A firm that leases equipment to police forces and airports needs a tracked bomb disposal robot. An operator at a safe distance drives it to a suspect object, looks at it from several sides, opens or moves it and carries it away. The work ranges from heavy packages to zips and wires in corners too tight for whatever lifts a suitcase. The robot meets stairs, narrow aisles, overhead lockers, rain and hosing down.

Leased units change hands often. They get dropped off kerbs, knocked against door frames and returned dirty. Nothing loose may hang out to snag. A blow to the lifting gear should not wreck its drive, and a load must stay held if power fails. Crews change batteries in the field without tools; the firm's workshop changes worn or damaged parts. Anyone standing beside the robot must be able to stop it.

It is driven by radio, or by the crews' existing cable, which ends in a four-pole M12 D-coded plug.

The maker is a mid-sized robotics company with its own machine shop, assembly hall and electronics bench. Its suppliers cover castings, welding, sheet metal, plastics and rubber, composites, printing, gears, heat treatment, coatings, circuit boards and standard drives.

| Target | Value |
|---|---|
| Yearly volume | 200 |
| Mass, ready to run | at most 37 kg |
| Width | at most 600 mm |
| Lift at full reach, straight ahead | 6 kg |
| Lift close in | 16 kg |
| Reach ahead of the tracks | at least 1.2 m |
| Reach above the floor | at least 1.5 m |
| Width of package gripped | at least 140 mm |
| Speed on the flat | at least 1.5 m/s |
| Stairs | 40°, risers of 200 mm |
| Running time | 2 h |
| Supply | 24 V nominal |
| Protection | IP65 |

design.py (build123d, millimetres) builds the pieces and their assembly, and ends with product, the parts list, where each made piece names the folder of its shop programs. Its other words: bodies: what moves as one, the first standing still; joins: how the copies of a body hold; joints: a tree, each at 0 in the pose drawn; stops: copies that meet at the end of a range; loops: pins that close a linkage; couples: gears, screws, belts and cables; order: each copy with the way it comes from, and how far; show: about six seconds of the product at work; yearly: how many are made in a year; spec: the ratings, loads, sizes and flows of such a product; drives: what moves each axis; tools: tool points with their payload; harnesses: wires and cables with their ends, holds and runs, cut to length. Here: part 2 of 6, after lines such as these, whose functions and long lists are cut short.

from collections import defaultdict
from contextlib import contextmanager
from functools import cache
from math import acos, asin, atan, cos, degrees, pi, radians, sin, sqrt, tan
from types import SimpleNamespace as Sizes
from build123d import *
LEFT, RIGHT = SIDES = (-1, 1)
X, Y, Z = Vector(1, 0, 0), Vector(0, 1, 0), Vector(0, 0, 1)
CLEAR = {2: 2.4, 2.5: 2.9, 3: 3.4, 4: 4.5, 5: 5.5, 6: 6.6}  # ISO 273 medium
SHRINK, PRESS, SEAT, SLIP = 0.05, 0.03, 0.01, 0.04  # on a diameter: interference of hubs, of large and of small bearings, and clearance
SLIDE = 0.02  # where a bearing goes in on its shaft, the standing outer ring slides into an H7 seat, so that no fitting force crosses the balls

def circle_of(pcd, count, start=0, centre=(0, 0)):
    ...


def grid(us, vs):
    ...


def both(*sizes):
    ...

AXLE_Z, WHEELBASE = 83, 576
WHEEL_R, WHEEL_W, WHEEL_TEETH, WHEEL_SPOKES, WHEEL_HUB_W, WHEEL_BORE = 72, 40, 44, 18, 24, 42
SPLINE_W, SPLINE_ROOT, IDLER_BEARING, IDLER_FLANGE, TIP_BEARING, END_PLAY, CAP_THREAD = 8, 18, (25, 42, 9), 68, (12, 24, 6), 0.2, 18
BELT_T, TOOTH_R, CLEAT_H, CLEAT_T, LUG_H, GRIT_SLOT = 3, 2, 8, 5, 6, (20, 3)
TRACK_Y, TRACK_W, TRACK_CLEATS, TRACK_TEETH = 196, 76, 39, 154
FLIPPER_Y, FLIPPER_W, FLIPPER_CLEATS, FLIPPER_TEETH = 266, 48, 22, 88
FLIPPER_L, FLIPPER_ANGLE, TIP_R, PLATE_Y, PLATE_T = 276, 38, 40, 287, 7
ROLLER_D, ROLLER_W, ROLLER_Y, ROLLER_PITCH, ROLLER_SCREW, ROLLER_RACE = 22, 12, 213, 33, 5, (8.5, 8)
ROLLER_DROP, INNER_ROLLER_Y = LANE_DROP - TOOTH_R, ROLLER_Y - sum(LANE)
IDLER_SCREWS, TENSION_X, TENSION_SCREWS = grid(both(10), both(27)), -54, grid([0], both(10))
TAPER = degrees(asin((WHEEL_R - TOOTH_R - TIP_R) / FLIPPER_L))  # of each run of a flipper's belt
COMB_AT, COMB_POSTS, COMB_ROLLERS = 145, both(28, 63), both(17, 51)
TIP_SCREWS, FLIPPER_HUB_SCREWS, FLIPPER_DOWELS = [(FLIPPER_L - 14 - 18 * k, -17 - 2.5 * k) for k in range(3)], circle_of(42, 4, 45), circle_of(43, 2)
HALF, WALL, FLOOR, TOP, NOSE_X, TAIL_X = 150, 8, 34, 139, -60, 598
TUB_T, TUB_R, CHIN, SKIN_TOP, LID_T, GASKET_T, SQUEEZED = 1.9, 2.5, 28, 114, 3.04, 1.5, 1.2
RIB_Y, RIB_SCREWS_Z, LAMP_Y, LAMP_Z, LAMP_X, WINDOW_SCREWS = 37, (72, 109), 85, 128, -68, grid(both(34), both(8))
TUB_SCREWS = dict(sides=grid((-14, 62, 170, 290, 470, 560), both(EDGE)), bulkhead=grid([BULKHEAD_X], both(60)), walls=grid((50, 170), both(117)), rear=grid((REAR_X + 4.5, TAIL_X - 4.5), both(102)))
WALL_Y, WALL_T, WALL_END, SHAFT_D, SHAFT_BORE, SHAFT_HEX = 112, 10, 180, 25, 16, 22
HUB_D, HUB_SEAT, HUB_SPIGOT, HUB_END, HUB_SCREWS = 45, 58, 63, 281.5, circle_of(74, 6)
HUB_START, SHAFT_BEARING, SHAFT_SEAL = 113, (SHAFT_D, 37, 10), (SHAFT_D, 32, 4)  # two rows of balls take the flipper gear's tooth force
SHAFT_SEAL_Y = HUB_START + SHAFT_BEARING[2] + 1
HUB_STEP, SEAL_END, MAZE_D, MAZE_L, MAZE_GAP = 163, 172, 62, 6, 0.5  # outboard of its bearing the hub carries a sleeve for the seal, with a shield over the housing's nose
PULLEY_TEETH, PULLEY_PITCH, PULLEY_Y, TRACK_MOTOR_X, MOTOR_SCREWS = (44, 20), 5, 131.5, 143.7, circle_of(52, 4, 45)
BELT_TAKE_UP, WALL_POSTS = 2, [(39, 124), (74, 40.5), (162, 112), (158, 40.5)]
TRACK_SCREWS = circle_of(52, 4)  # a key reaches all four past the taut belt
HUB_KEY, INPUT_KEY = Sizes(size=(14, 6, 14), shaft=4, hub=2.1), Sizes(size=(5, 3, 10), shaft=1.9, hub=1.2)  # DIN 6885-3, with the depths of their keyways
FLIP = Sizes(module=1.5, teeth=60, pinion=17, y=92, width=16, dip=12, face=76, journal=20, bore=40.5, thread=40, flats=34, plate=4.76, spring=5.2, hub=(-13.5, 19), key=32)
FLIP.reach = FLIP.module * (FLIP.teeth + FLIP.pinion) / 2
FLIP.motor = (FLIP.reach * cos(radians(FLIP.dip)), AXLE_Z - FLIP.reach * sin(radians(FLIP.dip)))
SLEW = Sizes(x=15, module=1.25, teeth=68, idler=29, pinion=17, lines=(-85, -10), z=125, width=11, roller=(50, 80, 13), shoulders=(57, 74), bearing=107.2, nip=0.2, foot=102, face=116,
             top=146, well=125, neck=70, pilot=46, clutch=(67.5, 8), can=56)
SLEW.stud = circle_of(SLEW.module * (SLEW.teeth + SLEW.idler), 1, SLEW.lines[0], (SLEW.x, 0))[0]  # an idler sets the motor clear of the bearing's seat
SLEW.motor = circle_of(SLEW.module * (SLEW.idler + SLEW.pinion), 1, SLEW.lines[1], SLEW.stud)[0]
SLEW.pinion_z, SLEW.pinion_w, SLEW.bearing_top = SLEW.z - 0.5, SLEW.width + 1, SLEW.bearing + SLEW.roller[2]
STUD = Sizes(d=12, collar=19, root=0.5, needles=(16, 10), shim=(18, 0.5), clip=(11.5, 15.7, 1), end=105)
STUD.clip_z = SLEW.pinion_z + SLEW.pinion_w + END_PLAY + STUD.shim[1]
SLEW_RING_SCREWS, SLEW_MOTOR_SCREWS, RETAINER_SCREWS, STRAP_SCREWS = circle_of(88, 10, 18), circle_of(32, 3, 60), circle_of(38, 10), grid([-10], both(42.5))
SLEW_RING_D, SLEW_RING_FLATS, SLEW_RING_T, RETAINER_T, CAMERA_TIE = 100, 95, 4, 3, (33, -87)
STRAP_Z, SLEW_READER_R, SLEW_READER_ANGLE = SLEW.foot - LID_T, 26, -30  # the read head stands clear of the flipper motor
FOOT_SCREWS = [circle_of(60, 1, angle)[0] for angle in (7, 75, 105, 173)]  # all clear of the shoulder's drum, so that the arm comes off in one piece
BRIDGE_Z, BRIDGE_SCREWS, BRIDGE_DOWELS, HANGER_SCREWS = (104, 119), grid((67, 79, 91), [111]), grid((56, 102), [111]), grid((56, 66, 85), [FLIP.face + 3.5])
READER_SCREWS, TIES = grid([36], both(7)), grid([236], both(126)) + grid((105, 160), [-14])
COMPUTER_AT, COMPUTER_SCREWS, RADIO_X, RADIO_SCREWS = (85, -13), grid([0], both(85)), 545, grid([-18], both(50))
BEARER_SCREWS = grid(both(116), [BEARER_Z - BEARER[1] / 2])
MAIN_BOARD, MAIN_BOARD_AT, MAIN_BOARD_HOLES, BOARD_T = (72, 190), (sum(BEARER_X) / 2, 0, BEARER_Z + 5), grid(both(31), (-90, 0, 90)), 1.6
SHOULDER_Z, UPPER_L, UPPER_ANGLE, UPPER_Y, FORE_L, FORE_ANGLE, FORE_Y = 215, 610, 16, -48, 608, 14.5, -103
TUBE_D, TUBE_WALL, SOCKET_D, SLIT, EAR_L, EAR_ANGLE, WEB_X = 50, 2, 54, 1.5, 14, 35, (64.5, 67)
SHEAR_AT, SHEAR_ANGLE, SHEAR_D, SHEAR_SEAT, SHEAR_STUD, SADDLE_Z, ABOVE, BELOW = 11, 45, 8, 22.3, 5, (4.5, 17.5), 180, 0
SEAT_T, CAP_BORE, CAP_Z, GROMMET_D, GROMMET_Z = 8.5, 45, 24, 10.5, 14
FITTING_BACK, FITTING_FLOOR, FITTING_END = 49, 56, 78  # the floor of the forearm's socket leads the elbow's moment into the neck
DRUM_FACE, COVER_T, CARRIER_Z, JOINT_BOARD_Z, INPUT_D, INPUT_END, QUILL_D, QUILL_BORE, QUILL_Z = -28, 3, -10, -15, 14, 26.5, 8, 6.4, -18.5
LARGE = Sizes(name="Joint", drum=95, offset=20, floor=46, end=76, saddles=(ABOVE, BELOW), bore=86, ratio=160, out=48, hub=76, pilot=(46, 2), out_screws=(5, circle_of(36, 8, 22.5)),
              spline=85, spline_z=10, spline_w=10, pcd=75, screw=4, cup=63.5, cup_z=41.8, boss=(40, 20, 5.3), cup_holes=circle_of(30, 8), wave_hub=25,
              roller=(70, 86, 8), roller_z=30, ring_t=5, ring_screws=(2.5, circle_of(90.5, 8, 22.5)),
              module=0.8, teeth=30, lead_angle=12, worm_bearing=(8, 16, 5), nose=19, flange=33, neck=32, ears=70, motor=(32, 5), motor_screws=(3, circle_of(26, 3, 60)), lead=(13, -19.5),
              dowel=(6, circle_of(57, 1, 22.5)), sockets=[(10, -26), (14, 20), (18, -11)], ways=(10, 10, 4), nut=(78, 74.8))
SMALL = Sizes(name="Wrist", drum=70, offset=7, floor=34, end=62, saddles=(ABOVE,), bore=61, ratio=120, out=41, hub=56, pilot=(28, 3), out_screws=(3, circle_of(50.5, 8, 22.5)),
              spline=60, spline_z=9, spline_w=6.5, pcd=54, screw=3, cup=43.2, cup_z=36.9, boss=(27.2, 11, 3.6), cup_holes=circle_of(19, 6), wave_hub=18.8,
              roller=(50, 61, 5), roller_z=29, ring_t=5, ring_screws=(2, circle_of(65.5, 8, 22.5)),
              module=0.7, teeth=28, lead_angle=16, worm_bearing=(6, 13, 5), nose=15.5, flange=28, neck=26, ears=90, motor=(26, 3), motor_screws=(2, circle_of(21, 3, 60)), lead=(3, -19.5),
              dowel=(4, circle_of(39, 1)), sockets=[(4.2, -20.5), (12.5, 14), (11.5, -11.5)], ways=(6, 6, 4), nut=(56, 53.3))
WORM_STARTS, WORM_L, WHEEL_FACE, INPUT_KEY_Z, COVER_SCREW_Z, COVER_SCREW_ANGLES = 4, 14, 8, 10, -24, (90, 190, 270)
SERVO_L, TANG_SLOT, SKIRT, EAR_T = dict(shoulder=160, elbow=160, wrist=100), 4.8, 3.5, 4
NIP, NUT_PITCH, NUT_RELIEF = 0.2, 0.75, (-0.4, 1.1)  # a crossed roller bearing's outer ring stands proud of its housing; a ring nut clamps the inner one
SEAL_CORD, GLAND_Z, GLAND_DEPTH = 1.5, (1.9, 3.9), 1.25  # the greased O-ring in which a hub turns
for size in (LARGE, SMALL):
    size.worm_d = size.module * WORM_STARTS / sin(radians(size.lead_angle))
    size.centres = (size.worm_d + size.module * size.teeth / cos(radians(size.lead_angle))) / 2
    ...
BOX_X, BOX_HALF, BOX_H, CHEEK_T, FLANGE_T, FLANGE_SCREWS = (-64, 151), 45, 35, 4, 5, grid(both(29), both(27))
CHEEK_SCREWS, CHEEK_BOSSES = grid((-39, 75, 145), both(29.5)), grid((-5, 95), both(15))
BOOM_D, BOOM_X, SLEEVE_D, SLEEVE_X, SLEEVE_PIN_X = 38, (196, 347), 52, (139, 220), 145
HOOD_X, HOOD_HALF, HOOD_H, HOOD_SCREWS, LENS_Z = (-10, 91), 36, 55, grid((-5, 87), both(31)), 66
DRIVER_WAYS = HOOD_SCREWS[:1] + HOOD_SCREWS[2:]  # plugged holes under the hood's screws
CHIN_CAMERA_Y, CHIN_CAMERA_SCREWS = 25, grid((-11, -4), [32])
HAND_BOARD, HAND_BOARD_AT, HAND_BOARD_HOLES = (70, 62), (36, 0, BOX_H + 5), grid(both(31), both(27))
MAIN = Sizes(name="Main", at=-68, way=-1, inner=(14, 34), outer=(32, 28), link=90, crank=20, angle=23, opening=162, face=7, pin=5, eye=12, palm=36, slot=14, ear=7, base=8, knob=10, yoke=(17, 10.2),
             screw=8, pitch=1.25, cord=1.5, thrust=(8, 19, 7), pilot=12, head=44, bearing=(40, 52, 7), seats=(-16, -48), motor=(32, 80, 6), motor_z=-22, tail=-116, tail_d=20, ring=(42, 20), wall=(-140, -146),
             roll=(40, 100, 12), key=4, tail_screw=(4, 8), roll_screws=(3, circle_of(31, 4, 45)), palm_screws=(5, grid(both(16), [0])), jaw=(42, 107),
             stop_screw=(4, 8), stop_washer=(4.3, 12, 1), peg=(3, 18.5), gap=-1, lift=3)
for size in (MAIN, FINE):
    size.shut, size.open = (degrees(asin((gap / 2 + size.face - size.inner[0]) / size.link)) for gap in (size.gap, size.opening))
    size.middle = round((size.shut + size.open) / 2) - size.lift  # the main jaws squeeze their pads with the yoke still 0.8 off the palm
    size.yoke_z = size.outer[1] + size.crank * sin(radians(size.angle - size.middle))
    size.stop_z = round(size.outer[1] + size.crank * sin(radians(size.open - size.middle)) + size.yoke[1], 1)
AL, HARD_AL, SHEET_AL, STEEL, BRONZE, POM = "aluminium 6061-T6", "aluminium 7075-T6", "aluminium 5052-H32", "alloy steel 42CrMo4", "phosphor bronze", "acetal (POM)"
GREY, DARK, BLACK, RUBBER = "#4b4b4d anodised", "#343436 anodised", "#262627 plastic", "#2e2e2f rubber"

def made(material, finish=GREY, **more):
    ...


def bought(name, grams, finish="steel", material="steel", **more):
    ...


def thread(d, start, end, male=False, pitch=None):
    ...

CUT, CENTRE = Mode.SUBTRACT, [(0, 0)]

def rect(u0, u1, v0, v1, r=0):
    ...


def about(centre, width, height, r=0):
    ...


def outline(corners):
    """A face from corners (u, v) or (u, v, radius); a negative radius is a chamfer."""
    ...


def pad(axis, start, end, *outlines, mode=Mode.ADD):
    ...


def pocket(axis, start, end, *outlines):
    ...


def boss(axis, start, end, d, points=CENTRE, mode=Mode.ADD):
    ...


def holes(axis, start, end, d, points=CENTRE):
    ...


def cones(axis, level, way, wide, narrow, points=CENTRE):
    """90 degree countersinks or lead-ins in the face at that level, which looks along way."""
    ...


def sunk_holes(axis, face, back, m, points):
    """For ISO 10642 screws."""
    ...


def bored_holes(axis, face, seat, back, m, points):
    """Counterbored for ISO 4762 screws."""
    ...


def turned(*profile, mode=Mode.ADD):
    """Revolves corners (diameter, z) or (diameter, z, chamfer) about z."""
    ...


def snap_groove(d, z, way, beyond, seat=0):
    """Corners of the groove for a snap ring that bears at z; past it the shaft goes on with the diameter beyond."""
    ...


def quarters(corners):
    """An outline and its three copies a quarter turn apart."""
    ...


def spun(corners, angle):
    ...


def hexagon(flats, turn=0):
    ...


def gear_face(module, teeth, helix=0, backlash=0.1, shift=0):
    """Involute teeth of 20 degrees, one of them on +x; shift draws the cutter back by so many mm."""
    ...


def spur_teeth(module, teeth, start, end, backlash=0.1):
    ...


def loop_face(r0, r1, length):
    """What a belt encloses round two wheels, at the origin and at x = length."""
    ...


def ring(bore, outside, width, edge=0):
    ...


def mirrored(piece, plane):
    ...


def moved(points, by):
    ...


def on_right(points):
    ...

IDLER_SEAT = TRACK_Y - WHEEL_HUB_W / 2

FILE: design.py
@made(HARD_AL, threads=[thread(CAP_THREAD, (0, 0, -3.5), (0, 0, -16), True)])
def make_axle_cap():
    with BuildPart() as part:
        turned((0, -16), (CAP_THREAD, -16, 1.3), (CAP_THREAD, -3.5), (CAP_THREAD - 3, -3.5), (CAP_THREAD - 3, 0), (28, 0), (28, 3, 0.8), (0, 3))
        pocket("z", -16, 3, hexagon(8))
    return part.part


@made(AL)
def make_tension_block():
    with BuildPart() as part:
        pad("z", 0, 11, about((0, 0), 12, 30, 3))
        bored_holes("z", 11, 9, 0, 4, TENSION_SCREWS)
        holes("x", -6, 6, 5, [(0, 5.5)])
    return part.part


@made(HARD_AL, DARK)
def make_drive_hub():
    clip, keyseat, (width, _, length) = FLIPPER_Y + WHEEL_HUB_W / 2, HUB_D / 2 - HUB_KEY.shaft, HUB_KEY.size
    seat, shoulder, gland, floor = SHAFT_BEARING[1] - SEAT, HUB_START + SHAFT_BEARING[2], SHAFT_SEAL[1], SHAFT_SEAL_Y + SHAFT_SEAL[2]
    with BuildPart() as part:
        turned((seat, HUB_START, 0.5), (HUB_D, HUB_START, 0.5), (HUB_D, 141), (49, 141), (49, 156), (HUB_D, 156), (HUB_D, HUB_STEP, 0.5), (WHEEL_BORE - SLIP, HUB_STEP), (WHEEL_BORE - SLIP, clip, 0.5),
               (33, clip), (33, clip + 1.6), (35, clip + 1.6), (35, HUB_END, 0.4), (28, HUB_END, 0.4), (28, TRACK_Y), (31, TRACK_Y), (31, floor), (gland, floor), (gland, SHAFT_SEAL_Y), (34, SHAFT_SEAL_Y), (34, shoulder), (seat, shoulder))
        for axis, side in grid("xy", SIDES):
            pocket(axis, side * SPLINE_ROOT, side * 25, rect(*both(SPLINE_W / 2), IDLER_SEAT - 4, HUB_END, 3.5))
        pocket("y", keyseat, 25, about((0, PULLEY_Y), width, length))
        holes("y", keyseat, 25, 4.4, moved(grid(both(width / 2 - 1.45), both(length / 2 - 1.45)), (0, PULLEY_Y)))  # the cutter clears the key's corners
    return part.part


@made(AL, DARK)
def make_hub_housing():
    seat = HUB_SEAT - PRESS
    with BuildPart() as part:
        turned((seat, 144, 0.5), (HUB_SPIGOT - SLIP, 144, 0.5), (HUB_SPIGOT - SLIP, HALF), (84, HALF), (84, HALF + 5, 0.5), (64, HALF + 5), (64, SEAL_END - MAZE_L),
               (MAZE_D, SEAL_END - MAZE_L), (MAZE_D, SEAL_END, 0.3), (seat, SEAL_END, 0.5), (seat, SEAL_END - 7), (54, SEAL_END - 7), (54, HUB_STEP), (seat, HUB_STEP))
        holes("z", HALF, HALF + 5, CLEAR[4], HUB_SCREWS)
    return part.part


@made("stainless steel 420", "steel")
def make_seal_sleeve():  # 50 HRC and plunge-ground; it goes on after the bearing
    return ring(WHEEL_BORE + 2 * SLIP, HUB_D, IDLER_SEAT - HUB_STEP, 0.5)


@made(AL, DARK)
def make_seal_shield():  # flings dirt off; its gap is packed with grease
    bore, skirt, face, lip = HUB_D - SHRINK, MAZE_D + 2 * MAZE_GAP, SEAL_END + MAZE_GAP, SEAL_END - MAZE_L + MAZE_GAP
    with BuildPart() as part:
        turned((bore, face, 0.4), (skirt, face), (skirt, lip), (skirt + 3.6, lip, 0.3), (skirt + 3.6, face + 3, 0.5), (50, face + 3), (50, IDLER_SEAT, 0.5), (bore, IDLER_SEAT))
    return part.part


@made(AL, DARK)
def make_wheel_spacer():
    return ring(WHEEL_BORE + 0.2, 47, FLIPPER_Y - TRACK_Y - WHEEL_HUB_W, 0.4)


# Flippers: x runs from the axle to the tip, z outward

SHAFT_SHOULDER, SHAFT_END = HUB_END + 1.7, 295.5  # the axle caps end 3.5 further out, 598 apart


@made(STEEL, "blackened steel", threads=[thread(CAP_THREAD, (0, 0, z), (0, 0, z - 20 * side)) for side, z in zip(SIDES, both(SHAFT_END))])
def make_flipper_shaft():
    with BuildPart() as part:
        boss("z", -SHAFT_SHOULDER, SHAFT_SHOULDER, SHAFT_D)
        pad("z", -SHAFT_END, SHAFT_END, hexagon(SHAFT_HEX - 0.1, FLIPPER_ANGLE))
        boss("z", -SHAFT_END, SHAFT_END, SHAFT_D, mode=Mode.INTERSECT)
        holes("z", -SHAFT_END, SHAFT_END, SHAFT_BORE)
        for side in SIDES:
            holes("z", side * SHAFT_END, side * (SHAFT_END - 20), CAP_THREAD)
        pocket("y", SHAFT_D / 2 - 3.1, SHAFT_D, about((0, FLIP.y + 3), 8, FLIP.key, 4))  # DIN 6885-3 key 8 x 5
    return part.part


@made(HARD_AL, DARK)
def make_flipper_hub():
    back = SHAFT_SHOULDER - 1.5
    with BuildPart() as part:
        turned((0, SHAFT_SHOULDER), (35.6, SHAFT_SHOULDER), (35.6, back), (53, back, 0.4), (53, PLATE_Y), (30 - SLIP, PLATE_Y), (30 - SLIP, SHAFT_END + 0.5, 0.5), (0, SHAFT_END + 0.5))
        pocket("z", SHAFT_SHOULDER, SHAFT_END + 0.5, hexagon(SHAFT_HEX))
        holes("z", back, PLATE_Y, 4, FLIPPER_HUB_SCREWS)
        holes("z", back, PLATE_Y, 4.98, FLIPPER_DOWELS)
    return part.part


def comb_place(side):
    return Rot(0, 0, -side * TAPER) * Pos(COMB_AT, side * ROLLER_DROP)


COMB_SCREWS = [tuple((comb_place(side) * Pos(x, -side * 8)).position)[:2] for side in SIDES for x in COMB_POSTS]


@made(HARD_AL)
def make_flipper_plate():
    face = PLATE_Y + PLATE_T
    with BuildPart() as part:
        pad("z", PLATE_Y, face, [(-28, -19, 22), (66, -53, 12), (FLIPPER_L + 6, -23, 3), (FLIPPER_L + 14, 0, 30), (FLIPPER_L + 6, 23, 3), (66, 53, 12), (-28, 19, 22)])
        pocket("z", face, face - 1.2, rect(36, FLIPPER_L + 2, -3.5, 3.5, 3.5), *[[(48, side * 12, 3.3), (FLIPPER_L - 4, side * 5.5, 2.5), (FLIPPER_L - 4, side * 10.8, 2.5), (48, side * 19, 3.3)] for side in SIDES])
        pocket("z", PLATE_Y, face - 3, *[[(a, side * 2, 4.5), (b, side * 2, 4.5), (b, side * (45 - 0.11 * b), 4.5), (a, side * min(45 - 0.11 * a, a), 4.5)]
                                         for side in SIDES for a, b in ((32, 76), (80, 122), (126, 168), (172, 212))])
        holes("z", PLATE_Y, face, 30)
        holes("z", PLATE_Y, face, CLEAR[3], grid([88], both(25)) + grid([180], both(19)))  # they drain the pockets
        sunk_holes("z", face, PLATE_Y, 4, FLIPPER_HUB_SCREWS)
        holes("z", PLATE_Y, face, 5.03, FLIPPER_DOWELS)
        sunk_holes("z", face, PLATE_Y, 3, COMB_SCREWS)
        pocket("z", PLATE_Y, face, *[about(p, 10.5, 4.5, 2.25) for p in TIP_SCREWS])
        pocket("z", face - 3.5, face, *[about(p, 14.2, 8.2, 4.1) for p in TIP_SCREWS])
    return part.part


COMB_Z = FLIPPER_Y - 8


@made(AL)
def make_roller_comb():
    with BuildPart() as part:
        pad("z", COMB_Z, COMB_Z + 8, rect(-69, 69, -12, 4.5, 4))
        pad("z", COMB_Z + 8, PLATE_Y, *[rect(x - 3, x + 3, -12, 4.5, 2) for x in COMB_POSTS])
        holes("z", COMB_Z, COMB_Z + 8, ROLLER_SCREW, grid(COMB_ROLLERS, [0]))
        holes("z", PLATE_Y, PLATE_Y - 8, 3, grid(COMB_POSTS, [-8]))
    return part.part


TIP_SEAT, CARRIER_Y = (FLIPPER_Y - 6, FLIPPER_Y + 10), PLATE_Y - 5


@made(HARD_AL, DARK)
def make_tip_carrier():
    axle, end = [(FLIPPER_L, 0)], TIP_SEAT[0] - END_PLAY
    with BuildPart() as part:
        pad("z", CARRIER_Y, PLATE_Y, [(FLIPPER_L - 58, -28, 4), (FLIPPER_L + 12, -21, 8), (FLIPPER_L + 12, 13, 12), (FLIPPER_L - 10, 13, 12), (FLIPPER_L - 58, -16, 4)])
        boss("z", TIP_SEAT[1], CARRIER_Y, 15, axle)
        boss("z", end, TIP_SEAT[1], TIP_BEARING[0] - SLIP, axle)
        holes("z", CARRIER_Y, PLATE_Y, 4, TIP_SCREWS)
        holes("z", end, end + 12, 5, axle)
    return part.part


@made(POM, "#3e3e40 plastic")
def make_tip_wheel():
    near, far, d, groove = FLIPPER_Y - 22, CARRIER_Y - 1, 2 * TIP_R, 2 * (TIP_R + TOOTH_R - LUG_H) - 1
    seat, rib = TIP_BEARING[1] - 0.1, (TIP_SEAT[0] + TIP_BEARING[2], TIP_SEAT[1] - TIP_BEARING[2])
    with BuildPart() as part:
        turned((44, near, 0.5), (d, near, 1), (d, FLIPPER_Y - 4), (groove, FLIPPER_Y - 4), (groove, FLIPPER_Y + 4), (d, FLIPPER_Y + 4), (d, far, 1),
               (seat, far, 0.5), (seat, rib[1]), (21, rib[1]), (21, rib[0]), (seat, rib[0]), (seat, TIP_SEAT[0] - 3, 0.5), (44, TIP_SEAT[0] - 3))
        turned((34, TIP_SEAT[0] + 1), (64, TIP_SEAT[0] + 1), (64, far), (34, far), mode=CUT)
    return part.part


# Drives in the hull

def inner_wall(bushed):
    y0, y1, top = WALL_Y, WALL_Y + WALL_T, BRIDGE_Z[1]
    slots = lambda d, points: [about(p, d + BELT_TAKE_UP, d, d / 2) for p in moved(points, (TRACK_MOTOR_X, AXLE_Z))]  # the motor slides to tension its belt
    with BuildPart() as part:
        pad("y", y0, y1, [(-36, AXLE_Z - 36, 35), (28, AXLE_Z - 36, 8), (41, FLOOR), (WALL_END, FLOOR), (WALL_END, top, 20), (51, top, 8), (44, 130, 5), (34, 130, 5), (27, top, 8), (-36, top, 35)])
        holes("y", y0, y1, 54, [(0, AXLE_Z)])
        holes("y", y1 - 7, y1, HUB_SEAT + SLIDE, [(0, AXLE_Z)])
        cones("y", y1, 1, HUB_SEAT + 1, HUB_SEAT + SLIDE, [(0, AXLE_Z)])
        pocket("y", y0, y1, *slots(40.1, CENTRE), *slots(CLEAR[5], TRACK_SCREWS), rect(74 if bushed else 44, 108, 48, 101, 8))
        pocket("y", y0 + 4, y1, *slots(9.2, TRACK_SCREWS))
        if bushed:
            holes("y", y0, y1, FLIP.journal + 3, [FLIP.motor])  # H7 for a wrapped bush to ISO 3547, which leaves the journal 0.03 to 0.11 of play
        bored_holes("y", y1, y0 + 5, y0, 4, BRIDGE_SCREWS)
        holes("y", y0, y1, 6.03, BRIDGE_DOWELS)
        holes("y", y0, y1, 5, WALL_POSTS)
        if not bushed:
            holes("y", y0, y1, 3, moved(READER_SCREWS, (0, AXLE_Z)))
        holes("z", FLOOR, FLOOR + 9, 3, on_right(TUB_SCREWS["walls"]))
        holes("x", WALL_END, WALL_END - 7, 3, BEARER_SCREWS[1:])
    return part.part


@made(AL, "aluminium")
def make_inner_wall_right():
    return inner_wall(True)


@made(AL, "aluminium")
def make_inner_wall_left():
    return mirrored(inner_wall(False), Plane.XZ)


@made(HARD_AL, "aluminium")
def make_bridge():
    low, high = BRIDGE_Z
    axis, seat = (SLEW.x, 0), SLEW.roller[1]
    with BuildPart() as part:
        pad("z", low, high, [(-33, -54, 3), (4, -54, 10), (4, -72, 10), (22, -95, 6), (50, -95, 8), (50, -WALL_Y), (108, -WALL_Y), (108, WALL_Y), (50, WALL_Y), (50, 54, 12), (-33, 54, 3)])
        boss("z", SLEW.foot, low, seat + 14, [axis])  # backs the bearing's shoulder
        holes("z", SLEW.foot, low, SLEW.can + 2, [SLEW.motor])
        holes("z", SLEW.foot, high, SLEW.shoulders[1], [axis])
        holes("z", SLEW.bearing, high, seat, [axis])
        cones("z", high, 1, seat + 1, seat, [axis])
        holes("z", high - 10, high, 4, moved(SLEW_RING_SCREWS, axis))
        holes("z", low, high, STUD.d, [SLEW.stud])
        cones("z", high, 1, STUD.d + 1, STUD.d, [SLEW.stud])
        holes("z", low, high, 3, moved(COMPUTER_SCREWS, COMPUTER_AT))
        holes("z", SLEW.foot, SLEW.foot + 8, 3, moved(STRAP_SCREWS, axis))
        holes("z", low, SLEW.face, 38.5, [SLEW.motor])
        holes("z", low, high, 22, [SLEW.motor])
        sunk_holes("z", high, SLEW.face, 3, moved(SLEW_MOTOR_SCREWS, SLEW.motor))
        bored_holes("z", high, high - 7, low, 4, HANGER_SCREWS)
        pocket("z", low, high - 3, rect(76, 103, -44, 44, 6))  # the ends stay solid for the arm's moment
        pocket("z", low, low + 3, rect(36, 76, 41, FLIP.face, 6))  # over the flipper motor's gear
        holes("x", -33, -23, 3, grid(both(RIB_Y), RIB_SCREWS_Z[1:]))
        for side in SIDES:
            holes("y", side * WALL_Y, side * (WALL_Y - 11), 4, BRIDGE_SCREWS)
            holes("y", side * WALL_Y, side * (WALL_Y - 9), 5.98, BRIDGE_DOWELS)
    return part.part


@made(AL, "aluminium")
def make_motor_hanger():
    with BuildPart() as part:
        pad("y", FLIP.face, FLIP.face + 7, [(29, 41, 8), (90, 41, 8), (90, BRIDGE_Z[0]), (44, BRIDGE_Z[0]), (29, 93, 4)])
        holes("y", FLIP.face, FLIP.face + 7, 40, [FLIP.motor])
        bored_holes("y", FLIP.face + 7, FLIP.face + 4, FLIP.face, 5, moved(MOTOR_SCREWS, FLIP.motor))
        holes("z", BRIDGE_Z[0], BRIDGE_Z[0] - 10, 4, HANGER_SCREWS)
    return part.part


@made(STEEL, "steel")
def make_flipper_gear():
    with BuildPart() as part:
        spur_teeth(FLIP.module, FLIP.teeth, 0, FLIP.width)
        holes("z", 0, FLIP.width, FLIP.bore)
        holes("z", 0, 5, 78)
        holes("z", FLIP.width - 5, FLIP.width, 78)
    return part.part


def pinion(gears, width, bore, key):
    spur_teeth(gears.module, gears.pinion, 0, width)
    holes("z", 0, 2 * width, bore + 0.03)
    pocket("z", 0, 2 * width, rect(0, bore / 2 + key / 2, -key / 2, key / 2))  # DIN 6885


PINION_END = WALL_Y + WALL_T - FLIP.y


@made(STEEL, "steel")
def make_flipper_pinion():
    """Its journal runs in the inner wall, and spares the motor's shaft the tooth force."""
    with BuildPart() as part:
        turned((0, 0), (FLIP.journal - SLIP, 0), (FLIP.journal - SLIP, PINION_END, 0.5), (0, PINION_END))
        pinion(FLIP, FLIP.width + 2, 12, 4)
    return part.part


@made(STEEL, "steel")
def make_slew_pinion():
    with BuildPart() as part:
        pinion(SLEW, SLEW.pinion_w, 10, 3)
    return part.part


@made(STEEL, "steel")
def make_slew_idler():
    """Its teeth are cut to full thickness: each mesh has its backlash from the mate."""
    seat = STUD.needles[0] - PRESS
    with BuildPart() as part:
        spur_teeth(SLEW.module, SLEW.idler, 0, SLEW.pinion_w, backlash=0)
        holes("z", 0, SLEW.pinion_w, seat)
        cones("z", SLEW.pinion_w, 1, seat + 0.8, seat)
    return part.part


@made("case-hardening steel 16MnCr5", "steel")
def make_idler_stud():
    """Pressed into the bridge as far as its collar; the idler's needles run on its journal."""
    d, seat, (groove, _, thick), z = STUD.d, BRIDGE_Z[1], STUD.clip, STUD.clip_z
    with BuildPart() as part:
        turned((0, STUD.end), (d + PRESS, STUD.end, 0.5), (d + PRESS, seat, -STUD.root), (STUD.collar, seat), (STUD.collar, SLEW.pinion_z), (d, SLEW.pinion_z, -STUD.root),
               (d, z), (groove, z), (groove, z + thick + 0.1), (d, z + thick + 0.1), (d, z + thick + 1.1, 0.4), (0, z + thick + 1.1))
    return part.part


@made(HARD_AL, "aluminium", threads=[thread(FLIP.thread, (0, 0, FLIP.hub[0]), (0, 0, -5), True, 1)])
def make_clutch_hub():
    (start, end), body = FLIP.hub, FLIP.bore - 0.1
    with BuildPart() as part:
        turned((SHAFT_D + SLIP, start, 0.4), (FLIP.thread, start, 0.7), (FLIP.thread, -5), (FLIP.thread - 1.6, -5), (FLIP.thread - 1.6, -3), (body, -3), (body, 13), (70, 13), (70, end, 0.5), (SHAFT_D + SLIP, end, 0.4))
        pocket("z", start, 4, *[rect(-25, 25, side * FLIP.flats / 2, side * 25) for side in SIDES])
        pocket("z", start, end, rect(0, SHAFT_D / 2 + 2, -4, 4))  # DIN 6885-3
    return part.part


@bought("moulded friction lining for torque limiters, 70 x 40.7 x 2, dry friction 0.35 to 0.45", 9.5, "brown plastic", "bakelite")
def make_friction_disc():
    return ring(FLIP.bore + 0.2, 70, 2)


@made("stainless steel 420", "steel")
def make_pressure_plate():
    with BuildPart() as part:
        with BuildSketch():
            Circle(35)
            add(Circle(FLIP.bore / 2 + 0.1, mode=Mode.PRIVATE) & Rectangle(50, FLIP.flats + 0.3, mode=Mode.PRIVATE), mode=CUT)
        extrude(amount=FLIP.plate)
    return part.part


@made(HARD_AL, "aluminium", threads=[thread(FLIP.thread, (0, 0, 0), (0, 0, 6), pitch=1)])
def make_clutch_nut():
    with BuildPart() as part:
        turned((FLIP.thread, 0), (53, 0, 0.5), (53, 6, 0.5), (FLIP.thread, 6))
        holes("z", 0, 6, 3.2, circle_of(46.5, 4, 45))  # for a pin spanner
        holes("y", 0, 27, 3, [(0, 3)])
    return part.part


@made(STEEL, "steel")
def make_slew_gear():
    with BuildPart() as part:
        spur_teeth(SLEW.module, SLEW.teeth, SLEW.z, SLEW.z + SLEW.width)
        holes("z", SLEW.z, SLEW.z + SLEW.width, SLEW.neck + 0.1)
        cones("z", SLEW.z, -1, SLEW.neck + 1.1, SLEW.neck + 0.1)
    return part.part


SLEW.clutch_z = SLEW.z + (SLEW.width - SLEW.clutch[1]) / 2


@made(HARD_AL, DARK)
def make_slew_spindle():
    """The gear sits on a tolerance ring in its wide groove, which slips when the arm is knocked sideways."""
    d, (floor, wide), low, shoulder = SLEW.neck, SLEW.clutch, SLEW.clutch_z, SLEW.z - 1.3
    journal, collar = SLEW.roller[0], SLEW.shoulders[0]
    with BuildPart() as part:
        turned((0, SLEW.bearing + RETAINER_T), (journal, SLEW.bearing + RETAINER_T, 0.5), (journal, SLEW.bearing_top), (collar, SLEW.bearing_top), (collar, shoulder), (d + 6, shoulder), (d + 6, SLEW.z), (d, SLEW.z),
               (d, low), (floor, low), (floor, low + wide), (d, low + wide), *snap_groove(d, SLEW.z + SLEW.width, 1, d), (d, SLEW.top, 0.5),
               (SLEW.pilot - SLIP, SLEW.top), (SLEW.pilot - SLIP, SLEW.top + 2, 0.5), (0, SLEW.top + 2))
        holes("z", SLEW.bearing, SLEW.well, 17)
        holes("z", SLEW.well, SLEW.top + 2, 40)
        holes("z", SLEW.bearing, SLEW.bearing + 11.5, 4, RETAINER_SCREWS)
        holes("z", SLEW.top, SLEW.top - 12, 5, FOOT_SCREWS)
    return part.part


@made(HARD_AL, "aluminium")
def make_slew_ring():
    """Its recess centres it on the bearing; its flats clear the nose and the computer."""
    bore, recess, deep = SLEW.shoulders[1], SLEW.roller[1] + 0.2, SLEW.bearing_top - BRIDGE_Z[1] - SLEW.nip
    with BuildPart() as part:
        turned((bore, deep), (recess, deep), (recess, 0, 0.3), (SLEW_RING_D, 0), (SLEW_RING_D, SLEW_RING_T), (bore, SLEW_RING_T))
        pocket("z", 0, SLEW_RING_T, *[rect(side * SLEW_RING_FLATS / 2, side * SLEW_RING_D, *both(SLEW_RING_D)) for side in SIDES])
        sunk_holes("z", SLEW_RING_T, 0, 4, SLEW_RING_SCREWS)
    return part.part


@made(HARD_AL, "aluminium")
def make_slew_retainer():
    spigot, rim = SLEW.roller[0] - 0.1, SLEW.shoulders[0]
    with BuildPart() as part:
        turned((17, SLEW.nip - RETAINER_T), (spigot, SLEW.nip - RETAINER_T, 0.4), (spigot, 0), (rim, 0), (rim, RETAINER_T), (17, RETAINER_T))
        sunk_holes("z", RETAINER_T, -RETAINER_T, 4, RETAINER_SCREWS)
    return part.part


@made(SHEET_AL, "aluminium")
def make_slip_ring_strap():
    half, tip = STRAP_SCREWS[1][1] + 5, SLEW_READER_R + 9
    with BuildPart() as part:
        pad("z", 0, LID_T, [(-16, -half, 4), (-4, -half, 4), (-4, -12, 4), *spun([(tip, -12, 0), (tip, 12, 3)], SLEW_READER_ANGLE), (-4, 16, 4), (-4, half, 4), (-16, half, 4)])
        holes("z", 0, LID_T, 15.6)
        holes("z", 0, LID_T, CLEAR[3], STRAP_SCREWS)
        pocket("z", 0, LID_T, spun(rect(SLEW_READER_R - 5.1, SLEW_READER_R + 5.1, -14, 5.1), SLEW_READER_ANGLE))
    return part.part


def bare_board(size, screw_holes):
    with BuildPart() as part:
        pad("z", 0, BOARD_T, about((0, 0), *size, 3))
        holes("z", 0, BOARD_T, 3.2, screw_holes)
    return part.part

@made("FR4", "green")
def make_main_board():
    return bare_board(MAIN_BOARD, MAIN_BOARD_HOLES)


@made("FR4", "green")
def make_hand_board():
    return bare_board(HAND_BOARD, HAND_BOARD_HOLES)

# Pitch joints. Shoulder and elbow share the large pieces.

def clamp_collar(centre, up, outside, bore, floor, end):
    """Ears, bore, slit and screw hole of a tube socket along x; up is the angle of the ears about it."""
    r = outside / 2
    place = Pos(0, *centre) * Rot(up, 0, 0)
    with BuildSketch(Plane.YZ.offset(end - EAR_L)) as ears:
        Circle(r)
        add(outline([(0, 0), *circle_of(outside - 1, 1, -EAR_ANGLE), (r + 9, -5.5, 3), (r + 9, 5.5, 3), *circle_of(outside - 1, 1, EAR_ANGLE)]))
        Circle(r - 1, mode=CUT)
    extrude(ears.sketch.moved(place), EAR_L, dir=X)
    holes("x", floor, end, bore, [centre])
    cones("x", end, 1, bore + 1, bore, [centre])
    with BuildPart(mode=Mode.PRIVATE) as cuts:
        pad("z", -SLIT / 2, SLIT / 2, rect(end - 19, end, r - 5, r + 10))
        boss("z", 0, 12, 4, [(end - EAR_L / 2, r + 2.5)])
        boss("z", -12, 0, CLEAR[4], [(end - EAR_L / 2, r + 2.5)])
        boss("z", -14, -6.5, 7.6, [(end - EAR_L / 2, r + 2.5)])
    add(cuts.part.moved(place), mode=CUT)


def socket(floor, y, z):
    """The middle of a socket's floor, with z along its tube."""
    return Plane((floor, y, z), x_dir=Y, z_dir=X).location


def far_end(length):
    return Pos(0, 0, length) * Rot(180, 0, 0)


def shear_places(end, saddles, r):
    """The pins round a tube's end, at that radius, with z outward."""
    return [end * Rot(0, 0, saddle + angle) * Pos(r, 0, SHEAR_AT) * Rot(0, 90, 0) for saddle in saddles for angle in both(SHEAR_ANGLE)]


def shear_seats(end, saddles):
    with Locations(*shear_places(end, saddles, TUBE_D / 2)):
        Cylinder(SHEAR_D / 2, 7, mode=CUT)


def housing_body(s):
    seat, recess, end = s.spline_z + s.spline_w, s.roller_z - SKIRT - 0.5, s.ring_z - NIP
    with BuildPart() as part:
        with Locations(Rot(0, 0, 180)):
            Cylinder(s.drum / 2, 100)
        with Locations(Pos(s.end / 2, s.offset) * Rot(0, 90, 0)):
            Cylinder(SOCKET_D / 2, s.end)
        fillet(part.edges().filter_by(GeomType.BSPLINE), 4.2)
        pad("z", DRUM_FACE, end, about((0, 0), 200, 200), mode=Mode.INTERSECT)
        if s is LARGE:  # a square web under the socket
            pad("x", *WEB_X, rect(s.offset, s.offset + SOCKET_D / 2 + 2, *both(TUBE_D / 2), 1))
        clamp_collar((s.offset, 0), 180, SOCKET_D, TUBE_D + 0.1, s.floor, s.end)
        turned((0, DRUM_FACE), (s.bore + 1, DRUM_FACE), (s.bore, DRUM_FACE + 0.5), (s.bore, s.spline_z + 1), (s.spline, s.spline_z + 1), (s.spline, seat), (s.cup + 2.5, seat), (s.cup + 2.5, recess),
               (s.roller[1] - 4, recess), (s.roller[1] - 4, s.roller_z), (s.roller[1], s.roller_z), (s.roller[1], end - 0.3), (s.roller[1] + 0.6, end), (0, end), mode=CUT)
        holes("z", seat, recess, s.screw, s.spline_screws + s.posts)
        holes("z", end, end - 8, *s.ring_screws)
        holes("x", s.floor, 0, s.nose, [(s.centres, 0)])
        holes("x", s.floor, 0, 6.2, [s.lead])
        holes("x", s.floor, s.floor - 9, 3, moved(s.ear_screws, (s.centres, 0)))
        with Locations(*[Rot(0, 0, a) * Pos(s.drum / 2 - 2, 0, COVER_SCREW_Z) * Rot(0, 90, 0) for a in COVER_SCREW_ANGLES]):
            Cylinder(1.5, 8, mode=CUT)
    return part.part


def housing(s):
    body = housing_body(s)
    with BuildPart() as part:
        add(body)
        shear_seats(socket(s.floor, s.offset, 0), s.saddles)
    return part.part


def cover(s):
    face, spigot = DRUM_FACE - COVER_T, s.bore - 0.1
    with BuildPart() as part:
        turned((0, face), (s.drum, face, 1.5), (s.drum, DRUM_FACE, 0.4), (spigot, DRUM_FACE), (spigot, -27.4), (s.bore - 1.6, -27.4), (s.bore - 1.6, -25.9), (spigot, -25.9), (spigot, -22, 0.4),
               (s.bore - 5, -22), (s.bore - 5, DRUM_FACE), (0, DRUM_FACE))
        with BuildSketch(Plane.XY.offset(face)) as star:
            Circle(s.drum / 2 - 7)
            Circle(7.5, mode=CUT)
            with PolarLocations(0, 3):
                Rectangle(s.drum, 3.5, mode=CUT)
            fillet(star.vertices(), 2.1)
            Circle(4.2)
        extrude(amount=1.8, mode=CUT)
    return part.part


def carrier(s):
    """With its sealed bearing it shuts the gears' grease off from the board."""
    with BuildPart() as part:
        boss("z", CARRIER_Z - 2.5, CARRIER_Z, s.bore - 0.1)
        boss("z", -14, -8, 25)
        boss("z", JOINT_BOARD_Z, CARRIER_Z, 2 * s.screw + 0.5, s.posts)
        holes("z", -14, -8, 18.5)
        holes("z", -13, -8, 21 + SLIDE)
        cones("z", -8, 1, 21.6, 21 + SLIDE)
        holes("z", JOINT_BOARD_Z, CARRIER_Z, CLEAR[s.screw], s.posts)
    return part.part


def output_hub(s):
    """The bearing is pressed on, and clamped against the shoulder by a nut on the skirt. Two dowels among the flexspline's screws carry its peak torque."""
    nose, bore, skirt = s.cup_z - 3, s.roller[0], s.roller_z - SKIRT
    low, high = (s.roller_z + z for z in NUT_RELIEF)
    with BuildPart() as part:
        turned((QUILL_D, nose), (s.boss[1] - SLIP, nose), (s.boss[1] - SLIP, s.cup_z), (s.cup + 2, s.cup_z), (s.cup + 2, skirt), (bore, skirt, 0.5),
               (bore, low), (bore - 1.2, low), (bore - 1.2, high), (bore + PRESS, high), (bore + PRESS, s.ring_z), (bore + 3.5, s.ring_z), (bore + 3.5, s.ring_z + 0.5),
               (s.hub, s.ring_z + 0.5), (s.hub, s.out - 0.2 * (s is LARGE), 0.5), (s.pilot[0] - SLIP, s.out - 0.2 * (s is LARGE)), (s.pilot[0] - SLIP, s.top, 0.5), (QUILL_D, s.top))
        holes("z", s.cup_z, s.top, 5, s.cup_screws)
        holes("z", s.cup_z, s.top, 4.98, s.cup_dowels)
        holes("z", s.cup_z if s is LARGE else s.ring_z + 2.5, s.top, *s.out_screws)
        holes("z", s.cup_z, s.out, s.dowel[0] - 0.02, s.dowel[1])
    return part.part


def skirt_thread(s, male):
    return [thread(s.roller[0], (0, 0, s.roller_z - SKIRT), (0, 0, s.roller_z + NUT_RELIEF[0] * male), male, NUT_PITCH)]


def ring_nut(s):
    """Its land touches the inner ring alone. A face spanner draws it up by the four slots, with thread locker."""
    (outside, land), bore, low = s.nut, s.roller[0], s.roller_z - SKIRT
    with BuildPart() as part:
        turned((bore, low), (outside, low, 0.3), (outside, s.roller_z - 0.5), (land, s.roller_z - 0.5), (land, s.roller_z), (bore, s.roller_z))
        pocket("z", low, low + 1, *quarters(rect(bore / 2 - 2, outside, -2.5, 2.5)))
    return part.part


def clamp_ring(s):
    (m, points), (low, high), land, gland = s.ring_screws, GLAND_Z, s.hub + 0.4, s.hub + 2 * GLAND_DEPTH
    with BuildPart() as part:
        turned((s.roller[1] - 4, 0), (s.drum, 0, 0.4), (s.drum, s.ring_t, 0.4), (land, s.ring_t, 0.3), (land, high), (gland, high), (gland, low), (land, low), (land, 0.8), (s.roller[1] - 4, 0.8))
        holes("z", 0, s.ring_t, CLEAR[m], points)
        with BuildSketch(Plane.XY.offset(s.ring_t - m)):  # notches for the screw heads
            with PolarLocations(s.drum / 2 + 0.75, len(points), 22.5):
                SlotCenterToCenter(6, m + 2.3)
        extrude(amount=m, mode=CUT)
        if s is LARGE:
            with BuildSketch(Plane.XY.offset(s.ring_t - 1.2)):  # recesses between them
                with PolarLocations(s.drum / 2 - 4, len(points)):
                    SlotCenterToCenter(15, 4.2, rotation=90)
            extrude(amount=1.2, mode=CUT)
    return part.part


def worm(s):
    """Four starts, right-handed, with straight flanks of 20 degrees."""
    pitch, root, tip = s.worm_d / 2, s.worm_d / 2 - 1.25 * s.module, s.worm_d / 2 + s.module
    half = lambda r: 2 * pi * (s.worm_lead / WORM_STARTS / 4 - 0.05 - (r - pitch) * tan(radians(20))) / s.worm_lead
    polar = lambda r, a: (r * cos(a), r * sin(a))
    journal, groove, edges = s.worm_bearing[0], s.worm_seats[1] + s.worm_bearing[2], []
    for k in range(WORM_STARTS):
        a, step = 2 * pi * (k / WORM_STARTS - WORM_L / 2 / s.worm_lead), 2 * pi / WORM_STARTS
        edges += [Edge.make_spline([polar(r, a + side * half(r)) for r in (root + (tip - root) * i / 4 for i in range(5))]) for side in SIDES]
        edges.append(Edge.make_three_point_arc(polar(tip, a - half(tip)), polar(tip, a), polar(tip, a + half(tip))))
        edges.append(Edge.make_three_point_arc(polar(root, a + half(root)), polar(root, a + step / 2), polar(root, a + step - half(root))))
    with BuildPart() as part:
        add(Solid.extrude_linear_with_rotation(Face(Wire(edges)), (0, 0, 0), (0, 0, WORM_L), 360 * WORM_L / s.worm_lead).moved(Pos(0, 0, -WORM_L / 2)))
        turned((0, WORM_L / 2), (journal + 2, WORM_L / 2), (journal + 2, 12), (journal, 12), (journal, groove), (journal - 0.4, groove), (journal - 0.4, groove + 0.9),
               (journal, groove + 0.9), (journal, s.floor, 0.3), (0, s.floor))
        pocket("x", -10, 10, rect(*both(s.motor[1] / 4 + 0.05), s.floor - TANG_SLOT, s.floor))  # for the motor's tang
    return part.part


def worm_wheel(s):
    """Throated: its teeth wrap 60 degrees of the worm and touch it along a line."""
    r = s.worm_d / 2
    with BuildPart() as part:
        for z in (-r / 2, 0, r / 2):
            with BuildSketch(Plane.XY.offset(z)):
                add(gear_face(s.module, s.teeth, s.lead_angle, shift=r - sqrt(r * r - z * z)), rotation=degrees(z * tan(radians(s.lead_angle)) / (s.centres - r)))
        loft()
        boss("z", *both(WHEEL_FACE / 2), 18)
        holes("z", -WHEEL_FACE, WHEEL_FACE, INPUT_D)
    return part.part


def cartridge(s):
    """Holds the worm between two bearings, which take its thrust both ways."""
    d, outside, width = s.worm_bearing
    seat, (front, back) = outside - SEAT, s.worm_seats
    with BuildPart() as part:
        turned((seat, front, 0.3), (s.nose - SLIP, front, 0.4), (s.nose - SLIP, s.floor), (s.neck, s.floor), (s.neck, s.motor_face, 0.3), (outside + SLIP, s.motor_face, 0.3),
               (outside + SLIP, back + width), (seat, back + width), (seat, back), (d + 5, back), (d + 5, front + width), (seat, front + width))
        with BuildSketch(Plane.XY.offset(s.floor)):  # two slotted ears, screwed to the socket's floor
            add([Rot(0, 0, angle) * loop_face(s.flange / 2, 4, s.ear_r) for angle in both(s.ears)])
            Circle(s.ear_tip, mode=Mode.INTERSECT)
            Circle(s.nose / 2, mode=CUT)
            with Locations(*[Rot(0, 0, angle) * Pos(s.ear_r + 3, 0) for angle in both(s.ears)]):
                SlotCenterToCenter(6, CLEAR[3], mode=CUT)
        extrude(amount=EAR_T)
        bored_holes("z", s.floor, s.motor_face - 2.8, s.motor_face, *s.motor_screws)
    return part.part


def quill(s):
    """Leads the wires through the joint, and brings the output's angle back to the encoder; its collar takes the input shaft's thrust."""
    d, nose = QUILL_D - 0.02, s.cup_z - 3
    with BuildPart() as part:
        turned((QUILL_BORE, QUILL_Z, 0.3), (d, QUILL_Z, 0.2), (d, INPUT_END), (9.2, INPUT_END), (9.2, nose), (d, nose), (d, s.top, 0.2), (QUILL_BORE, s.top, 0.3))
    return part.part


def joint_board(s):
    with BuildPart() as part:
        boss("z", 0, BOARD_T, s.bore - 1)
        holes("z", 0, BOARD_T, 15)
        holes("z", 0, BOARD_T, s.screw + 0.3, s.posts)
        holes("z", 0, BOARD_T, 1.6, [(x - 3.7, y + dy) for (x, y), ways in zip(s.sockets, s.ways) for dy in both(1.25 * (ways / 2 - 1))])  # pegs of the Nano-Fit sockets
    return part.part


@made(HARD_AL)
def make_joint_housing():
    return housing(LARGE)


@made(HARD_AL)
def make_wrist_housing():
    return housing(SMALL)


@made(AL)
def make_joint_cover():
    return cover(LARGE)


@made(AL)
def make_wrist_cover():
    return cover(SMALL)


@made(AL, "aluminium")
def make_joint_carrier():
    return carrier(LARGE)


@made(AL, "aluminium")
def make_wrist_carrier():
    return carrier(SMALL)


@made(HARD_AL, threads=skirt_thread(LARGE, True))
def make_joint_hub():
    return output_hub(LARGE)


@made(HARD_AL, threads=skirt_thread(SMALL, True))
def make_wrist_hub():
    return output_hub(SMALL)


@made("stainless steel 303", "steel", threads=skirt_thread(LARGE, False))
def make_joint_nut():
    return ring_nut(LARGE)


@made("stainless steel 303", "steel", threads=skirt_thread(SMALL, False))
def make_wrist_nut():
    return ring_nut(SMALL)


@made(HARD_AL)
def make_joint_ring():
    return clamp_ring(LARGE)


@made(HARD_AL)
def make_wrist_ring():
    return clamp_ring(SMALL)


# Worm and wheel come as a matched pair from a gear maker, who has the thread grinder and the worm's own hob
@bought("ground worm shaft, module 0.8, 4 starts, centre distance 20, case-hardened 60 HRC", 34, material="case-hardening steel 16MnCr5")
def make_joint_worm():
    return worm(LARGE)


@bought("ground worm shaft, module 0.7, 4 starts, centre distance 15.3, case-hardened 60 HRC", 15, material="case-hardening steel 16MnCr5")
def make_wrist_worm():
    return worm(SMALL)


@bought("throated worm wheel, module 0.8, 30 teeth, CuSn12Ni, bore 14 H7, 3 N m", 23, "bronze", BRONZE)
def make_joint_wheel():
    return worm_wheel(LARGE)


@bought("throated worm wheel, module 0.7, 28 teeth, CuSn12Ni, bore 14 H7, 1.3 N m", 11, "bronze", BRONZE)
def make_wrist_wheel():
    return worm_wheel(SMALL)


@made(AL, "aluminium")
def make_joint_cartridge():
    return cartridge(LARGE)


@made(AL, "aluminium")
def make_wrist_cartridge():
    return cartridge(SMALL)


@made("stainless steel 303", "steel")
def make_joint_quill():
    return quill(LARGE)


@made("stainless steel 303", "steel")
def make_wrist_quill():
    return quill(SMALL)


@made("FR4", "green")
def make_joint_board():
    return joint_board(LARGE)


@made("FR4", "green")
def make_wrist_board():
    return joint_board(SMALL)


@made(STEEL, "steel")
def make_input_shaft():
    d, face = INPUT_D - 0.02, WHEEL_FACE / 2
    grooves = [corner for z in (s.spline_z + s.spline_w for s in (SMALL, LARGE)) for corner in ((d, z), (13.4, z), (13.4, z + 1.1), (d, z + 1.1))]  # DIN 471, one for each size of wave generator
    with BuildPart() as part:
        turned((8.8, -13), (12 + SEAT, -13, 0.3), (12 + SEAT, -8), (14.6, -8), (14.6, -7.5), (17, -7.5), (17, -face), (INPUT_D + SHRINK, -face), (INPUT_D + SHRINK, face - 0.3), (d, face), *grooves, (d, INPUT_END, 0.3),
               (12 - SEAT, INPUT_END), (12 - SEAT, INPUT_END - 3.5), (11, INPUT_END - 3.5), (11, INPUT_END - 4.5), (8.8, INPUT_END - 4.5))
        pocket("y", INPUT_D / 2 - INPUT_KEY.shaft, INPUT_D, about((0, INPUT_KEY_Z), *INPUT_KEY.size[::2], INPUT_KEY.size[0] / 2))
    return part.part


def output_seat(leg):
    """The spigot seat, screw circle, dowel hole and cable room of what a large joint's hub carries; leg is the angle at which the piece leads off."""
    holes("z", 0, LARGE.pilot[1], LARGE.pilot[0])
    holes("z", 0, 7, LARGE.dowel[0] + 0.03, [tuple(Vector(*LARGE.dowel[1]).rotate(Axis.Z, leg))[:2]])
    holes("z", SEAT_T, CAP_Z, CAP_BORE)
    cones("z", CAP_Z, 1, CAP_BORE + 0.8, CAP_BORE)
    holes("z", 0, SEAT_T, 15)
    holes("z", 0, SEAT_T, CLEAR[5], LARGE.out_screws[1])


@made(HARD_AL)
def make_shoulder_bracket():
    """About the shoulder axis, with y pointing down."""
    sole = SHOULDER_Z - SLEW.top
    with BuildPart() as part:
        pad("z", 0, CAP_Z, [(-25, -25, 25), (25, -25, 25), (25, sole), (-25, sole)])
        boss("y", sole - 7, sole, 78)
        pad("x", -25, 25, [(sole - 12, CAP_Z - 1), (sole - 12, CAP_Z), (sole - 7, CAP_Z, 4.2), (sole - 7, CAP_Z + 5), (sole - 6, CAP_Z + 5), (sole - 6, CAP_Z - 1)])  # the blend at its foot
        output_seat(90)
        holes("y", sole, sole - 2.2, SLEW.pilot)
        holes("y", sole, 0, GROMMET_D, [(0, GROMMET_Z)])
        bored_holes("y", sole - 12, sole - 3, sole, 5, FOOT_SCREWS)
    return part.part


FITTING_Z = UPPER_Y - LARGE.out - FORE_Y


@made(HARD_AL)
def make_elbow_fitting():
    back = FITTING_BACK
    with BuildPart() as part:
        with BuildSketch() as neck:
            Circle(25)
            add(outline([(0, -18.5), (back, -18.5, 4.2), (back, -23), (back + 1, -23), (back + 1, 23), (back, 23), (back, 18.5, 4.2), (0, 18.5)]))
            fillet(neck.vertices().filter_by(lambda v: 5 < v.X < 20), 12)
        extrude(amount=21)
        boss("z", 21, CAP_Z, 50)
        pocket("z", 21, 20.3, [(27, -14, 2.5), (47, 0, 2.5), (27, 14, 2.5)])
        boss("x", back, FITTING_END, SOCKET_D, [(0, FITTING_Z)])
        clamp_collar((0, FITTING_Z), 180, SOCKET_D, TUBE_D + 0.1, FITTING_FLOOR, FITTING_END)
        shear_seats(socket(FITTING_FLOOR, 0, FITTING_Z), LARGE.saddles)
        output_seat(0)
        holes("x", 0, FITTING_FLOOR, GROMMET_D, [(0, GROMMET_Z)])
        cones("x", FITTING_FLOOR, 1, GROMMET_D + 2, GROMMET_D, [(0, GROMMET_Z)])
    return part.part


@made(AL)
def make_hub_cap():
    with BuildPart() as part:
        turned((0, 0), (CAP_BORE - 3, 0), (CAP_BORE - 3, -3), (CAP_BORE + 2 * SHRINK, -3, 0.4), (CAP_BORE + 2 * SHRINK, 0), (47, 0), (47, 1.5, 0.5), (36, 1.5), (36, 3.5, 0.5), (0, 3.5))
        holes("z", 3.5, 2, 6.8, circle_of(22, 6) + CENTRE)
    return part.part


UPPER_TUBE_L, FORE_TUBE_L = UPPER_L - 2 * LARGE.floor, sqrt(FORE_L ** 2 - SMALL.offset ** 2) - FITTING_FLOOR - SMALL.floor


def arm_tube(length, far_saddles):
    with BuildPart() as part:
        add(ring(TUBE_D - 2 * TUBE_WALL, TUBE_D, length))
        shear_seats(Pos(), LARGE.saddles)
        shear_seats(far_end(length), far_saddles)
    return part.part


@made(HARD_AL)
def make_upper_tube():
    return arm_tube(UPPER_TUBE_L, LARGE.saddles)


@made(HARD_AL)
def make_fore_tube():
    return arm_tube(FORE_TUBE_L, SMALL.saddles)


@made(HARD_AL, "aluminium")
def make_saddle_nut():  # bonded into a tube with epoxy
    with BuildPart() as part:
        boss("z", *SADDLE_Z, TUBE_D - 2 * TUBE_WALL - 0.06)
        holes("z", *SADDLE_Z, 34)
        pad("z", *SADDLE_Z, rect(0, TUBE_D, -5.2, 5.2), mode=Mode.INTERSECT)
        holes("x", 0, TUBE_D, SHEAR_STUD, [(0, SHEAR_AT)])
        holes("x", SHEAR_SEAT, TUBE_D, SHEAR_D + 0.2, [(0, SHEAR_AT)])
    return part.part


@bought("threaded locating pin 8 g6 x 4.5, stud M5 x 5, hexagon socket, hardened stainless", 2.3, "blackened steel", "stainless steel 420", threads=[thread(SHEAR_STUD, (0, 0, 0), (0, 0, -5), True)])
def make_tube_pin():
    with BuildPart() as part:
        turned((0, -5), (SHEAR_STUD, -5, 0.5), (SHEAR_STUD, 0), (SHEAR_D - 0.01, 0, 0.2), (SHEAR_D - 0.01, 4.5, 0.1), (0, 4.5))
        pocket("z", 4.5, 2, hexagon(3))
    return part.part


# Link 3

@made(HARD_AL)
def make_wrist_flange():
    with BuildPart() as part:
        pad("z", 0, FLANGE_T, about((0, 0), 68, 64, 4))
        holes("z", 0, FLANGE_T, 160, grid(both(110.5), [0]) + grid([0], both(109.5)))  # waisted between its four lobes
        holes("z", 0, FLANGE_T, SMALL.pilot[0])
        sunk_holes("z", FLANGE_T, 0, *SMALL.out_screws)
        holes("z", 0, FLANGE_T, SMALL.dowel[0] + 0.03, SMALL.dowel[1])
        holes("z", 0, FLANGE_T, 4, FLANGE_SCREWS)
    return part.part


def roll_seats(g):
    """Bearing seats and motor face of a roll axis."""
    x = lambda z: g.at + g.way * z
    d, outside, width = g.bearing
    seat = outside if g is MAIN else outside - SEAT  # the main roll's bearings have a retainer
    holes("x", x(g.seats[0]), x(g.seats[1]), seat)
    holes("x", x(g.seats[0]), x(g.seats[1] - 2), outside - 3)
    cones("x", x(g.seats[0]), g.way, outside + 0.6, seat)
    holes("x", x(g.wall[0]), x(g.wall[1]), g.roll[0] / 2 + 1)
    sunk_holes("x", x(g.wall[0]), x(g.wall[1]), *g.roll_screws)
    holes("x", x(g.wall[0]), x(g.wall[1]), CLEAR[g.peg[0]], [(0, -g.way * g.peg[1])])  # for the slip ring's peg


@made(AL)
def make_wrist_frame():
    half, inner = BOX_HALF - CHEEK_T, BOX_H - 3
    with BuildPart() as part:
        pad("y", -half, half, rect(*BOX_X, -BOX_H, BOX_H, 1.5))
        pocket("y", -half, half, rect(-18, 72, -inner, inner, 6), rect(78, SLEEVE_X[0], -inner, inner, 6))
        pocket("x", BOX_X[0], -52, about((0, 0), 2 * half - 6, 2 * inner, 6))
        for side in SIDES:
            pocket("y", side * half, side * 29, rect(-49, -21, -24, 24, 6))
            pocket("y", side * half, side * (half - 12), rect(71, 79, -8, 16))  # cable ways
            holes("y", side * half, side * (half - 9), 3, CHEEK_SCREWS)
        roll_seats(MAIN)
        holes("x", -52, -44, 3, circle_of(60, 4, 45))
        holes("x", SLEEVE_X[0], BOX_X[1], SLEEVE_D)
        cones("x", BOX_X[1], 1, SLEEVE_D + 1, SLEEVE_D)
        pocket("z", BOX_H, inner - 8, rect(77, 84.5, -22, 22, 3.5))
        holes("z", -BOX_H, -inner, 8.5, [(-7, 20)])
        holes("z", BOX_H, 20, 4, [(SLEEVE_PIN_X, 0)])
        holes("z", -BOX_H, -20, 4, [(SLEEVE_PIN_X, 0)])
        holes("z", BOX_H, inner - 2, CLEAR[3], HOOD_SCREWS)
        holes("z", -BOX_H, 2 - inner, 6.5, DRIVER_WAYS)
        holes("z", BOX_H, inner - 2, 3, moved(HAND_BOARD_HOLES, HAND_BOARD_AT))
        holes("z", -BOX_H, -inner, CLEAR[3], CHIN_CAMERA_SCREWS)
    return part.part


def cheek(wrist):
    corner = [(82, 16, 2.5)] if wrist else [(82, 20, 2.5), (100, 20, 5), (100, 10, 2.5)]
    with BuildPart() as part:
        pad("z", 0, CHEEK_T, rect(*BOX_X, -BOX_H, BOX_H, 1.5))
        fields = [rect(-59, -44, -30, 30, 2.5), rect(126, 139, -30, 30, 2.5), *[[(x, side * y, r) for x, y, r in (*corner, (121, 3, 2.5), (121, 30, 2.5), (82, 30, 2.5))] for side in SIDES]]
        if wrist:
            fields.append([(38, -26, 2.5), (118, 0, 2.5), (38, 26, 2.5)])
        else:
            fields.append([(-38, 0, 2.5), (40, -26, 6), (118, 0, 2.5), (40, 26, 6)])
            fields += [[(x, side * y, r) for x, y, r in ((-30, 7, 2.5), (-10, 13, 2.5), (-10, 20, 5), (8, 20, 5), (38, 30, 2.5), (-30, 30, 2.5))] for side in SIDES]
            holes("z", CHEEK_T, 1.5, 3.3, CHEEK_BOSSES)
        pocket("z", CHEEK_T, CHEEK_T - 1.8, *fields)
        sunk_holes("z", CHEEK_T, 0, 3, CHEEK_SCREWS)
        if wrist:
            holes("z", 0, CHEEK_T, 24)
            sunk_holes("z", 0, CHEEK_T, 4, FLANGE_SCREWS)
    return part.part


@made(HARD_AL)
def make_cheek_left():
    return cheek(True)


@made(HARD_AL)
def make_cheek_right():
    return cheek(False)


@made(SHEET_AL, DARK)
def make_roll_retainer():
    with BuildPart() as part:
        pad("z", 0, LID_T, about((0, 0), 57, 57, 7))
        holes("z", 0, LID_T, 48.5)
        sunk_holes("z", LID_T, 0, 3, circle_of(60, 4, 45))
    return part.part


@made(AL)
def make_camera_hood():
    (x0, x1), top = HOOD_X, BOX_H + HOOD_H
    front = [(x0 + 3, 25.5, 6), (x0 + 10, 25.5, 0), (x0 + 10, 33, 6)]
    room = lambda *back: [*front, *back, *[(x, -y, r) for x, y, r in reversed([*front, *back])]]
    with BuildPart() as part:
        pad("y", -HOOD_HALF, HOOD_HALF, [(x0, BOX_H), (x1, BOX_H), (x1, top - 16), (x1 - 18, top), (x0, top, 1.5)])
        pad("y", HOOD_HALF, HOOD_HALF + 5, *[rect(x, x + 4, BOX_H + 6, BOX_H + 34, 1.5) for x in range(30, 81, 10)])  # cooling fins
        for side, foot in zip(SIDES, (7, 36)):  # a channel down each side
            pocket("y", side * HOOD_HALF, side * (HOOD_HALF - 1.5), rect(32, 52, BOX_H + foot, top + 8, 2.5))
        pocket("z", BOX_H, top - 18, room((x1 - 10, 33, 6), (x1 - 10, 25.5, 0), (x1 - 3, 25.5, 6)))
        pocket("z", BOX_H, top - 3, room((x1 - 20, 33, 6)))
        holes("x", x0, x0 + 3, 30, [(0, LENS_Z)])
        holes("x", x0, x0 + 7, 2.5, grid(both(30), (BOX_H + 16, top - 6)))
        holes("z", BOX_H, BOX_H + 9, 3, HOOD_SCREWS)
    return part.part


@made(AL)
def make_camera_bezel():
    top = BOX_H + HOOD_H
    with BuildPart() as part:
        pad("x", -4, 0, rect(-HOOD_HALF, HOOD_HALF, BOX_H + 1, top, 4))
        pocket("x", -4, -2.5, about((0, top + 4), 46, 12, 4), about((0, BOX_H), 46, 14, 4), *[about((y, LENS_Z + 1.5), 14, 20, 4) for y in both(HOOD_HALF + 3)])  # leaves an ear round each screw
        holes("x", -4, 0, 39, [(0, LENS_Z)])
        holes("x", -2, 0, 43.2, [(0, LENS_Z)])
        bored_holes("x", -4, -1.4, 0, 2.5, grid(both(30), (BOX_H + 16, top - 6)))
    return part.part
